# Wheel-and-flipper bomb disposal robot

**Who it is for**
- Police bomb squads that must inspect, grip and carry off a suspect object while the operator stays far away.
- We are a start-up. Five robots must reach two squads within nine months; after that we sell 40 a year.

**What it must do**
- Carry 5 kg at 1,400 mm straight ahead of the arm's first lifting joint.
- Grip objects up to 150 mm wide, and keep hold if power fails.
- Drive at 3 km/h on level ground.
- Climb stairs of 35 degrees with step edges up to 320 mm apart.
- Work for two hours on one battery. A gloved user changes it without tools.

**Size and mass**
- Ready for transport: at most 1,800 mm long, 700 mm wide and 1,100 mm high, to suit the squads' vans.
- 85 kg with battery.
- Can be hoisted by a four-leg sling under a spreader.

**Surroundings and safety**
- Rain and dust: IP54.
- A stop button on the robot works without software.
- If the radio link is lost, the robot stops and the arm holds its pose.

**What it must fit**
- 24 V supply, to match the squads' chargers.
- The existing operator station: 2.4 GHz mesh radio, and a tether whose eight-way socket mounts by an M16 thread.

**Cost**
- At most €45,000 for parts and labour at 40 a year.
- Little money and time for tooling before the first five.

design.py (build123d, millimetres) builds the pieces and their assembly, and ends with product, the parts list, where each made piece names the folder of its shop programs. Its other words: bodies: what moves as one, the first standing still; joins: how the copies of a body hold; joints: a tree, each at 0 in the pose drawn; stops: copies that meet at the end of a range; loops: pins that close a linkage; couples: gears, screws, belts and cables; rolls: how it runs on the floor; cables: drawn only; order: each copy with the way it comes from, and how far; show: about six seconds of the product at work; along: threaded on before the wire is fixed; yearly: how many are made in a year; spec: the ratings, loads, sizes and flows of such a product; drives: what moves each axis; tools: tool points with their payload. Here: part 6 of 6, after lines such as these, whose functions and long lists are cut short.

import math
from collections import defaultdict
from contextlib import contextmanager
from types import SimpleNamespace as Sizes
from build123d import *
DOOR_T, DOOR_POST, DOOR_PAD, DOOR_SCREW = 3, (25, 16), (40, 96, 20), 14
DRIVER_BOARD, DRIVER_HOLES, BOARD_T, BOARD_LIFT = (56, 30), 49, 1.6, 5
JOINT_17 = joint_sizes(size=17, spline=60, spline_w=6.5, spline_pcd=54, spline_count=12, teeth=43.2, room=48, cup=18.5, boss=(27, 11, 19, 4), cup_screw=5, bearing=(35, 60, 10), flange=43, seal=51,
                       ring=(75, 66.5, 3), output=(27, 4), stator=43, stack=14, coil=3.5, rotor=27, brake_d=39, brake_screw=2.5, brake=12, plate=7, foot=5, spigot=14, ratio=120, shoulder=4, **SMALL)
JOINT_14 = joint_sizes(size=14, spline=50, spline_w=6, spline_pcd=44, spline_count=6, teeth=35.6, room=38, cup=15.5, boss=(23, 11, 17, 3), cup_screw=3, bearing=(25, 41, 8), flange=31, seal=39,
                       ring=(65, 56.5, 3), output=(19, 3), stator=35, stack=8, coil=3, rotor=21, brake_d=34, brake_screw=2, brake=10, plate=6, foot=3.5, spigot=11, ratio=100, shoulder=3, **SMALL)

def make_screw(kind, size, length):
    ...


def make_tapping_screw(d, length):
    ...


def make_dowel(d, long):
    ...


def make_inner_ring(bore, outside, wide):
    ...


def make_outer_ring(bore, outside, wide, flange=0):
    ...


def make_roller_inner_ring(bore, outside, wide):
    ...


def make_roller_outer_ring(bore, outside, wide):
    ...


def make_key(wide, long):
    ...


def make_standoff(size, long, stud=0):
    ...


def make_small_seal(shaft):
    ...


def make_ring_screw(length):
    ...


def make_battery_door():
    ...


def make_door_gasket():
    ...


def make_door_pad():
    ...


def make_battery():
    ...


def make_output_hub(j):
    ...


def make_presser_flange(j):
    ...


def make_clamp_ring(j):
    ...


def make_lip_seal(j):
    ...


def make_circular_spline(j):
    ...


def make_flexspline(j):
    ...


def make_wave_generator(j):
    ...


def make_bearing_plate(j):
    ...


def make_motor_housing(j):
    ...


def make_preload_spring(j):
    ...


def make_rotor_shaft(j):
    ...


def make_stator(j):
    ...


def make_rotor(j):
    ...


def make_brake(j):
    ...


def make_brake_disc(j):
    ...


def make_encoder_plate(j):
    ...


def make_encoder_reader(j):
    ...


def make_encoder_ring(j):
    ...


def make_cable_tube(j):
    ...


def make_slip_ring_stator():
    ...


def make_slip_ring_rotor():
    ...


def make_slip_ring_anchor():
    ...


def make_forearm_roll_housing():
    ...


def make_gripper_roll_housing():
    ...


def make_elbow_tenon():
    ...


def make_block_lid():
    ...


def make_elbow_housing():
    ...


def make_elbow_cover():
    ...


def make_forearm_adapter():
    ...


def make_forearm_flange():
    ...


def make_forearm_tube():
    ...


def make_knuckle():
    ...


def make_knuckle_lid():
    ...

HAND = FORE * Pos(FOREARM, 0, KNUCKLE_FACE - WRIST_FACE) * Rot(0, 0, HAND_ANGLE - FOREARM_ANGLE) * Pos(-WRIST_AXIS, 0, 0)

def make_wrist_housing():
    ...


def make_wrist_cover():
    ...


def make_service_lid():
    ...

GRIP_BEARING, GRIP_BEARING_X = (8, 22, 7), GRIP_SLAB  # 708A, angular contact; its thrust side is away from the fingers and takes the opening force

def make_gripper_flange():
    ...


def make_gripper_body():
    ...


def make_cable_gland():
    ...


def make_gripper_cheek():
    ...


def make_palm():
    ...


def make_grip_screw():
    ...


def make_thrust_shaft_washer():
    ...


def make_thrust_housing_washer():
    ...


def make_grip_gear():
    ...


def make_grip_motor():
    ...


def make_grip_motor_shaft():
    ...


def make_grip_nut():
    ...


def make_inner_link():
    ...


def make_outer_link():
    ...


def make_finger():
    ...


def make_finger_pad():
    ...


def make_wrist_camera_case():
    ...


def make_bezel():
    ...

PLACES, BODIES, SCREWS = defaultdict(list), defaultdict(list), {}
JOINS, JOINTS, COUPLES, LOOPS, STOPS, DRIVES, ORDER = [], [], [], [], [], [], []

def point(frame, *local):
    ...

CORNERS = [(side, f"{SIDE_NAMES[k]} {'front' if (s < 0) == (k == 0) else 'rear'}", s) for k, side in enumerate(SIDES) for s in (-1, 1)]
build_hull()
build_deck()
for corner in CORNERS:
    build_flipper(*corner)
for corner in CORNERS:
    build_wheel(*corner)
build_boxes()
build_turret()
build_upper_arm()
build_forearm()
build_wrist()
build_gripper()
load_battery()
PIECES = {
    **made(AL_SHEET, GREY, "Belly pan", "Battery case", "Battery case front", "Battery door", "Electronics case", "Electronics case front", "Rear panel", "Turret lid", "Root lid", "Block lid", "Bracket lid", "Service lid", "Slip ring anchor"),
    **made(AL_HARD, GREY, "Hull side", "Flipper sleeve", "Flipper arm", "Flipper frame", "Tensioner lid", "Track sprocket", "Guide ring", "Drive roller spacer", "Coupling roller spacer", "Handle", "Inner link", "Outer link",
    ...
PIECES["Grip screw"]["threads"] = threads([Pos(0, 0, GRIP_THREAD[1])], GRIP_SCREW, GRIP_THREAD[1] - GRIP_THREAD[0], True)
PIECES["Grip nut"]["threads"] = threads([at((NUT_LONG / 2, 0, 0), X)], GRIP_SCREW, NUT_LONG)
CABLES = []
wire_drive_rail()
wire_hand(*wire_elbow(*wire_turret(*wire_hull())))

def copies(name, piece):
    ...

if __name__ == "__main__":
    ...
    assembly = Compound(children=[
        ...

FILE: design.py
        *copies("Elbow tenon", make_elbow_tenon()),  # Elbow tenon
        *copies("Elbow housing", make_elbow_housing()),  # Elbow housing
        *copies("Forearm roll housing", make_forearm_roll_housing()),  # Forearm roll housing
        *copies("Output hub 17", make_output_hub(JOINT_17)),  # Output hub 17
        *copies("Crossed roller 35 outer ring", make_roller_outer_ring(*JOINT_17.bearing)),  # Crossed roller 35 outer ring
        *copies("Crossed roller 35 inner ring", make_roller_inner_ring(*JOINT_17.bearing)),  # Crossed roller 35 inner ring
        *copies("Presser flange 17", make_presser_flange(JOINT_17)),  # Presser flange 17
        *copies("Shaft seal 8", make_small_seal(JOINT_17.tube)),  # Shaft seal 8
        *copies("Cable tube 17", make_cable_tube(JOINT_17)),  # Cable tube 17
        *copies("Flexspline 17", make_flexspline(JOINT_17)),  # Flexspline 17
        *copies("Circular spline 17", make_circular_spline(JOINT_17)),  # Circular spline 17
        *copies("Bearing plate 17", make_bearing_plate(JOINT_17)),  # Bearing plate 17
        *copies("6801 outer ring", make_outer_ring(12, 21, 5)),  # 6801 outer ring
        *copies("6801 inner ring", make_inner_ring(12, 21, 5)),  # 6801 inner ring
        *copies("Rotor shaft 17", make_rotor_shaft(JOINT_17)),  # Rotor shaft 17
        *copies("Rotor 17", make_rotor(JOINT_17)),  # Rotor 17
        *copies("Wave generator 17", make_wave_generator(JOINT_17)),  # Wave generator 17
        *copies("Motor housing 17", make_motor_housing(JOINT_17)),  # Motor housing 17
        *copies("Preload spring 12", make_preload_spring(JOINT_17)),  # Preload spring 12
        *copies("MR128 outer ring", make_outer_ring(*JOINT_17.tube_bearing)),  # MR128 outer ring
        *copies("MR128 inner ring", make_inner_ring(*JOINT_17.tube_bearing)),  # MR128 inner ring
        *copies("Stator 17", make_stator(JOINT_17)),  # Stator 17
        *copies("Brake 17", make_brake(JOINT_17)),  # Brake 17
        *copies("Brake disc 17", make_brake_disc(JOINT_17)),  # Brake disc 17
        *copies("Encoder reader 17", make_encoder_reader(JOINT_17)),  # Encoder reader 17
        *copies("Encoder plate 17", make_encoder_plate(JOINT_17)),  # Encoder plate 17
        *copies("Encoder ring 17", make_encoder_ring(JOINT_17)),  # Encoder ring 17
        *copies("Clamp ring 17", make_clamp_ring(JOINT_17)),  # Clamp ring 17
        *copies("Lip seal 17", make_lip_seal(JOINT_17)),  # Lip seal 17
        *copies("Elbow cover", make_elbow_cover()),  # Elbow cover
        *copies("Block lid", make_block_lid()),  # Block lid
        *copies("Yellow bezel", make_bezel()),  # Yellow bezel
        *copies("Forearm adapter", make_forearm_adapter()),  # Forearm adapter
        *copies("Forearm flange", make_forearm_flange()),  # Forearm flange
        *copies("Forearm tube", make_forearm_tube()),  # Forearm tube
        *copies("Knuckle", make_knuckle()),  # Knuckle
        *copies("Wrist housing", make_wrist_housing()),  # Wrist housing
        *copies("Gripper roll housing", make_gripper_roll_housing()),  # Gripper roll housing
        *copies("Output hub 14", make_output_hub(JOINT_14)),  # Output hub 14
        *copies("Presser flange 14", make_presser_flange(JOINT_14)),  # Presser flange 14
        *copies("Crossed roller 25 outer ring", make_roller_outer_ring(*JOINT_14.bearing)),  # Crossed roller 25 outer ring
        *copies("Crossed roller 25 inner ring", make_roller_inner_ring(*JOINT_14.bearing)),  # Crossed roller 25 inner ring
        *copies("Cable tube 14", make_cable_tube(JOINT_14)),  # Cable tube 14
        *copies("Flexspline 14", make_flexspline(JOINT_14)),  # Flexspline 14
        *copies("Circular spline 14", make_circular_spline(JOINT_14)),  # Circular spline 14
        *copies("Bearing plate 14", make_bearing_plate(JOINT_14)),  # Bearing plate 14
        *copies("Rotor shaft 14", make_rotor_shaft(JOINT_14)),  # Rotor shaft 14
        *copies("Rotor 14", make_rotor(JOINT_14)),  # Rotor 14
        *copies("Wave generator 14", make_wave_generator(JOINT_14)),  # Wave generator 14
        *copies("Motor housing 14", make_motor_housing(JOINT_14)),  # Motor housing 14
        *copies("Stator 14", make_stator(JOINT_14)),  # Stator 14
        *copies("Brake 14", make_brake(JOINT_14)),  # Brake 14
        *copies("Brake disc 14", make_brake_disc(JOINT_14)),  # Brake disc 14
        *copies("Encoder reader 14", make_encoder_reader(JOINT_14)),  # Encoder reader 14
        *copies("Encoder plate 14", make_encoder_plate(JOINT_14)),  # Encoder plate 14
        *copies("Encoder ring 14", make_encoder_ring(JOINT_14)),  # Encoder ring 14
        *copies("Slip ring stator", make_slip_ring_stator()),  # Slip ring stator
        *copies("Slip ring rotor", make_slip_ring_rotor()),  # Slip ring rotor
        *copies("Slip ring anchor", make_slip_ring_anchor()),  # Slip ring anchor
        *copies("Clamp ring 14", make_clamp_ring(JOINT_14)),  # Clamp ring 14
        *copies("Lip seal 14", make_lip_seal(JOINT_14)),  # Lip seal 14
        *copies("Wrist cover", make_wrist_cover()),  # Wrist cover
        *copies("Service lid", make_service_lid()),  # Service lid
        *copies("Wrist camera case", make_wrist_camera_case()),  # Wrist camera case
        *copies("Knuckle lid", make_knuckle_lid()),  # Knuckle lid
        *copies("Gripper flange", make_gripper_flange()),  # Gripper flange
        *copies("Gripper body", make_gripper_body()),  # Gripper body
        *copies("Cable gland", make_cable_gland()),  # Cable gland
        *copies("Grip nut", make_grip_nut()),  # Grip nut
        *copies("Grip screw", make_grip_screw()),  # Grip screw
        *copies("708A outer ring", make_outer_ring(*GRIP_BEARING)),  # 708A outer ring
        *copies("708A inner ring", make_inner_ring(*GRIP_BEARING)),  # 708A inner ring
        *copies("Grip gear", make_grip_gear()),  # Grip gear
        *copies("Grip motor", make_grip_motor()),  # Grip motor
        *copies("Grip motor shaft", make_grip_motor_shaft()),  # Grip motor shaft
        *copies("Thrust housing washer", make_thrust_housing_washer()),  # Thrust housing washer
        *copies("Thrust shaft washer", make_thrust_shaft_washer()),  # Thrust shaft washer
        *copies("Palm", make_palm()),  # Palm
        *copies("Finger", make_finger()),  # Finger
        *copies("Finger pad", make_finger_pad()),  # Finger pad
        *copies("Inner link", make_inner_link()),  # Inner link
        *copies("Outer link", make_outer_link()),  # Outer link
        *copies("Gripper cheek", make_gripper_cheek()),  # Gripper cheek
        *copies("Battery", make_battery()),  # Battery
        *copies("Battery door", make_battery_door()),  # Battery door
        *copies("Door pad", make_door_pad()),  # Door pad
        *copies("Door gasket", make_door_gasket()),  # Door gasket
        *copies("Door screw", make_ring_screw(DOOR_SCREW)),  # Door screw
        *copies("Standoff M3x5", make_standoff(3, BOARD_LIFT, 3)),  # Standoff M3x5
        *copies("Tapping screw 2.9x13", make_tapping_screw(2.9, 13)),  # Tapping screw 2.9x13
        *copies("Key 5x28", make_key(5, 28)),  # Key 5x28
        *copies("Key 6x36", make_key(6, 36)),  # Key 6x36
        *copies("Key 8x36", make_key(8, 36)),  # Key 8x36
        *copies("Key 8x40", make_key(8, 40)),  # Key 8x40
        *copies("Dowel 4x28", make_dowel(4, 28)),  # Dowel 4x28
        *copies("Dowel 5x16", make_dowel(5, 16)),  # Dowel 5x16
        *copies("Dowel 5x24", make_dowel(5, 24)),  # Dowel 5x24
        *copies("Dowel 5x28", make_dowel(5, 28)),  # Dowel 5x28
        *copies("Dowel 5x40", make_dowel(5, 40)),  # Dowel 5x40
        *copies("Dowel 6x24", make_dowel(6, 24)),  # Dowel 6x24
        *copies("Button screw M3x4", make_screw("Button", 3, 4)),  # Button screw M3x4
        *copies("Button screw M3x5", make_screw("Button", 3, 5)),  # Button screw M3x5
        *copies("Button screw M3x6", make_screw("Button", 3, 6)),  # Button screw M3x6
        *copies("Button screw M3x8", make_screw("Button", 3, 8)),  # Button screw M3x8
        *copies("Button screw M4x4", make_screw("Button", 4, 4)),  # Button screw M4x4
        *copies("Button screw M4x6", make_screw("Button", 4, 6)),  # Button screw M4x6
        *copies("Button screw M4x8", make_screw("Button", 4, 8)),  # Button screw M4x8
        *copies("Button screw M4x12", make_screw("Button", 4, 12)),  # Button screw M4x12
        *copies("Button screw M4x16", make_screw("Button", 4, 16)),  # Button screw M4x16
        *copies("Button screw M4x30", make_screw("Button", 4, 30)),  # Button screw M4x30
        *copies("Button screw M6x10", make_screw("Button", 6, 10)),  # Button screw M6x10
        *copies("Button screw M10x25", make_screw("Button", 10, 25)),  # Button screw M10x25
        *copies("Button screw M10x45", make_screw("Button", 10, 45)),  # Button screw M10x45
        *copies("Cap screw M2x6", make_screw("Cap", 2, 6)),  # Cap screw M2x6
        *copies("Cap screw M2x20", make_screw("Cap", 2, 20)),  # Cap screw M2x20
        *copies("Cap screw M2.5x20", make_screw("Cap", 2.5, 20)),  # Cap screw M2.5x20
        *copies("Cap screw M3x5", make_screw("Cap", 3, 5)),  # Cap screw M3x5
        *copies("Cap screw M3x6", make_screw("Cap", 3, 6)),  # Cap screw M3x6
        *copies("Cap screw M3x8", make_screw("Cap", 3, 8)),  # Cap screw M3x8
        *copies("Cap screw M3x10", make_screw("Cap", 3, 10)),  # Cap screw M3x10
        *copies("Cap screw M3x12", make_screw("Cap", 3, 12)),  # Cap screw M3x12
        *copies("Cap screw M3x16", make_screw("Cap", 3, 16)),  # Cap screw M3x16
        *copies("Cap screw M3x20", make_screw("Cap", 3, 20)),  # Cap screw M3x20
        *copies("Cap screw M3x25", make_screw("Cap", 3, 25)),  # Cap screw M3x25
        *copies("Cap screw M3x30", make_screw("Cap", 3, 30)),  # Cap screw M3x30
        *copies("Cap screw M4x12", make_screw("Cap", 4, 12)),  # Cap screw M4x12
        *copies("Cap screw M4x14", make_screw("Cap", 4, 14)),  # Cap screw M4x14
        *copies("Cap screw M4x20", make_screw("Cap", 4, 20)),  # Cap screw M4x20
        *copies("Cap screw M4x25", make_screw("Cap", 4, 25)),  # Cap screw M4x25
        *copies("Cap screw M4x30", make_screw("Cap", 4, 30)),  # Cap screw M4x30
        *copies("Cap screw M5x12", make_screw("Cap", 5, 12)),  # Cap screw M5x12
        *copies("Cap screw M5x14", make_screw("Cap", 5, 14)),  # Cap screw M5x14
        *copies("Cap screw M5x16", make_screw("Cap", 5, 16)),  # Cap screw M5x16
        *copies("Cap screw M5x20", make_screw("Cap", 5, 20)),  # Cap screw M5x20
        *copies("Cap screw M5x25", make_screw("Cap", 5, 25)),  # Cap screw M5x25
        *copies("Cap screw M5x35", make_screw("Cap", 5, 35)),  # Cap screw M5x35
        *copies("Cap screw M6x14", make_screw("Cap", 6, 14)),  # Cap screw M6x14
        *copies("Cap screw M6x16", make_screw("Cap", 6, 16)),  # Cap screw M6x16
        *copies("Cap screw M6x25", make_screw("Cap", 6, 25)),  # Cap screw M6x25
        *copies("Cap screw M8x16", make_screw("Cap", 8, 16)),  # Cap screw M8x16
        *copies("Cap screw M8x20", make_screw("Cap", 8, 20)),  # Cap screw M8x20
        *copies("Countersunk screw M3x6", make_screw("Countersunk", 3, 6)),  # Countersunk screw M3x6

        *copies("Countersunk screw M3x8", make_screw("Countersunk", 3, 8)),  # Countersunk screw M3x8
        *copies("Countersunk screw M3x10", make_screw("Countersunk", 3, 10)),  # Countersunk screw M3x10
        *copies("Countersunk screw M3x12", make_screw("Countersunk", 3, 12)),  # Countersunk screw M3x12
        *copies("Countersunk screw M3x25", make_screw("Countersunk", 3, 25)),  # Countersunk screw M3x25
        *copies("Countersunk screw M4x10", make_screw("Countersunk", 4, 10)),  # Countersunk screw M4x10
        *copies("Countersunk screw M4x12", make_screw("Countersunk", 4, 12)),  # Countersunk screw M4x12
        *copies("Countersunk screw M4x14", make_screw("Countersunk", 4, 14)),  # Countersunk screw M4x14
        *copies("Countersunk screw M5x16", make_screw("Countersunk", 5, 16)),  # Countersunk screw M5x16
        *copies("Countersunk screw M6x16", make_screw("Countersunk", 6, 16)),  # Countersunk screw M6x16
        *copies("Set screw M3x4", make_screw("Set", 3, 4)),  # Set screw M3x4
        *copies("Set screw M5x6", make_screw("Set", 5, 6)),  # Set screw M5x6
        *copies("Set screw M5x8", make_screw("Set", 5, 8)),  # Set screw M5x8
        *copies("Set screw M8x8", make_screw("Set", 8, 8)),  # Set screw M8x8
    ])

product = {
    "name": "Wheel-and-flipper bomb disposal robot",
    "yearly": 40,
    "pieces": PIECES,
    "bodies": dict(BODIES),
    "joins": JOINS,
    "joints": JOINTS,
    "stops": STOPS,
    "loops": LOOPS,
    "couples": COUPLES,
    "rolls": {"along": [-1, 0, 0], "wheels": [[f"{corner} wheel", f"Tyre-{k}"] for k, (_, corner, _) in enumerate(CORNERS, 1)]},
    "drives": DRIVES,
    "tools": [{"on": "Finger-1", "at": point(HAND, 270, 0, 0), "payload_kg": 5}],
    # Rails: a 24 V battery, charged outside the robot. Drive rail: 70 A from its 80 A fuse through the contactor, on 10 mm2 to the fuse block, and back on 10 mm2 from the bus bar.
    # Six branches leave these, each with its own pair: 30 A on 4 mm2 to each servo drive, 20 A on 2.5 mm2 to the brake chopper, and 15 A on 2.5 mm2 to the main board.
    # The chopper puts its resistor, which the deck cools, across the drive rail above 31 V: it takes up to 430 W from braking motors when the contactor is open or the pack takes no charge.
    # On the main board the arm's share divides into three fused branches, each on 0.75 mm2 and three contacts of 3 A: 5 A to the turret's board, 7 A to the shoulder's, and 7 A to the elbow's and on to the forearm's and both wrist boards.
    # The last two share the trunk as far as the turret's terminal block. The controller keeps each branch under its fuse, and all three under 15 A.
    # Logic rail: from the battery's auxiliary fuse through the main switch and a 5 A fuse; the arm's share has a 3 A fuse; 5 V 1 A and 3.3 V on each board.
    # Stop line: from the logic rail through a 2 A fuse and the stop button. It feeds the contactor's coil, all six arm brakes and the servo drives' safe torque off, which drops their brakes; so the button acts without software.
    # When the link is lost, the main board cuts the stop line too, and with a second transistor the contactor's coil. The grip screw locks itself.
    # Travel motors and flipper actuators, with brakes and encoders: four servo drives of 20 A, 40 A peak, one motor cable each; the encoders on the cross shafts share the actuators' cables.
    # Turret, shoulder, elbow, forearm, wrist and gripper-roll motors, with Hall sensors, encoders and brakes: six driver boards of 6 A peak on the hybrid cable (drive branch, logic rail, stop line and CAN, which ends in 120 ohms at the main board and the grip motor).
    # Grip motor, with its own driver: 3 A fuse on the second wrist board, then five slip rings out, five back and two for CAN. Camera actuators, lamps, switch and radio: logic rail and CAN from the nearest board.
    # Video and control: each camera has its own Ethernet pair to the switch in the turret, which feeds it; the switch has a lead to the radio and a pair down to the computer, and that a lead to the tether socket.
    # Leads go through the bores with bare crimped contacts, which are then clicked into their keyed housings; they unlatch for service.
    "cables": CABLES,
    "order": ORDER,
    "show": [
        {"move": {"roll": 250, "left front flipper": -18, "right rear flipper": -8, "elbow camera pan": 30, "turret camera pan": -30}, "seconds": 1.2},
        {"move": {"turret": 12, "shoulder": 95, "elbow": 75, "wrist": 10, "grip": 14, "elbow camera tilt": -30, "elbow camera pan": 0, "turret camera pan": 0}, "seconds": 1.5},
        {"move": {"shoulder": 132, "elbow": 62, "wrist": 40, "gripper roll": 90, "turret camera tilt": 20}, "seconds": 1.1},
        {"move": {"grip": -2}, "seconds": 0.6},
        {"move": {"turret": -30, "shoulder": 90, "elbow": 85, "wrist": 0, "forearm roll": 45, "left front flipper": 20, "right rear flipper": 15, "roll": 0}, "seconds": 1.8},
    ],
    # The hull and the cases are shut, and shed their heat through their walls. Their feet and seams, the covers, the cable duct, the gripper's flange and the grip motor's face are bedded in a sealant that stays soft; it isn't drawn
    "spec": {"grams": 85000, "volts": 24, "ip": 54},
}
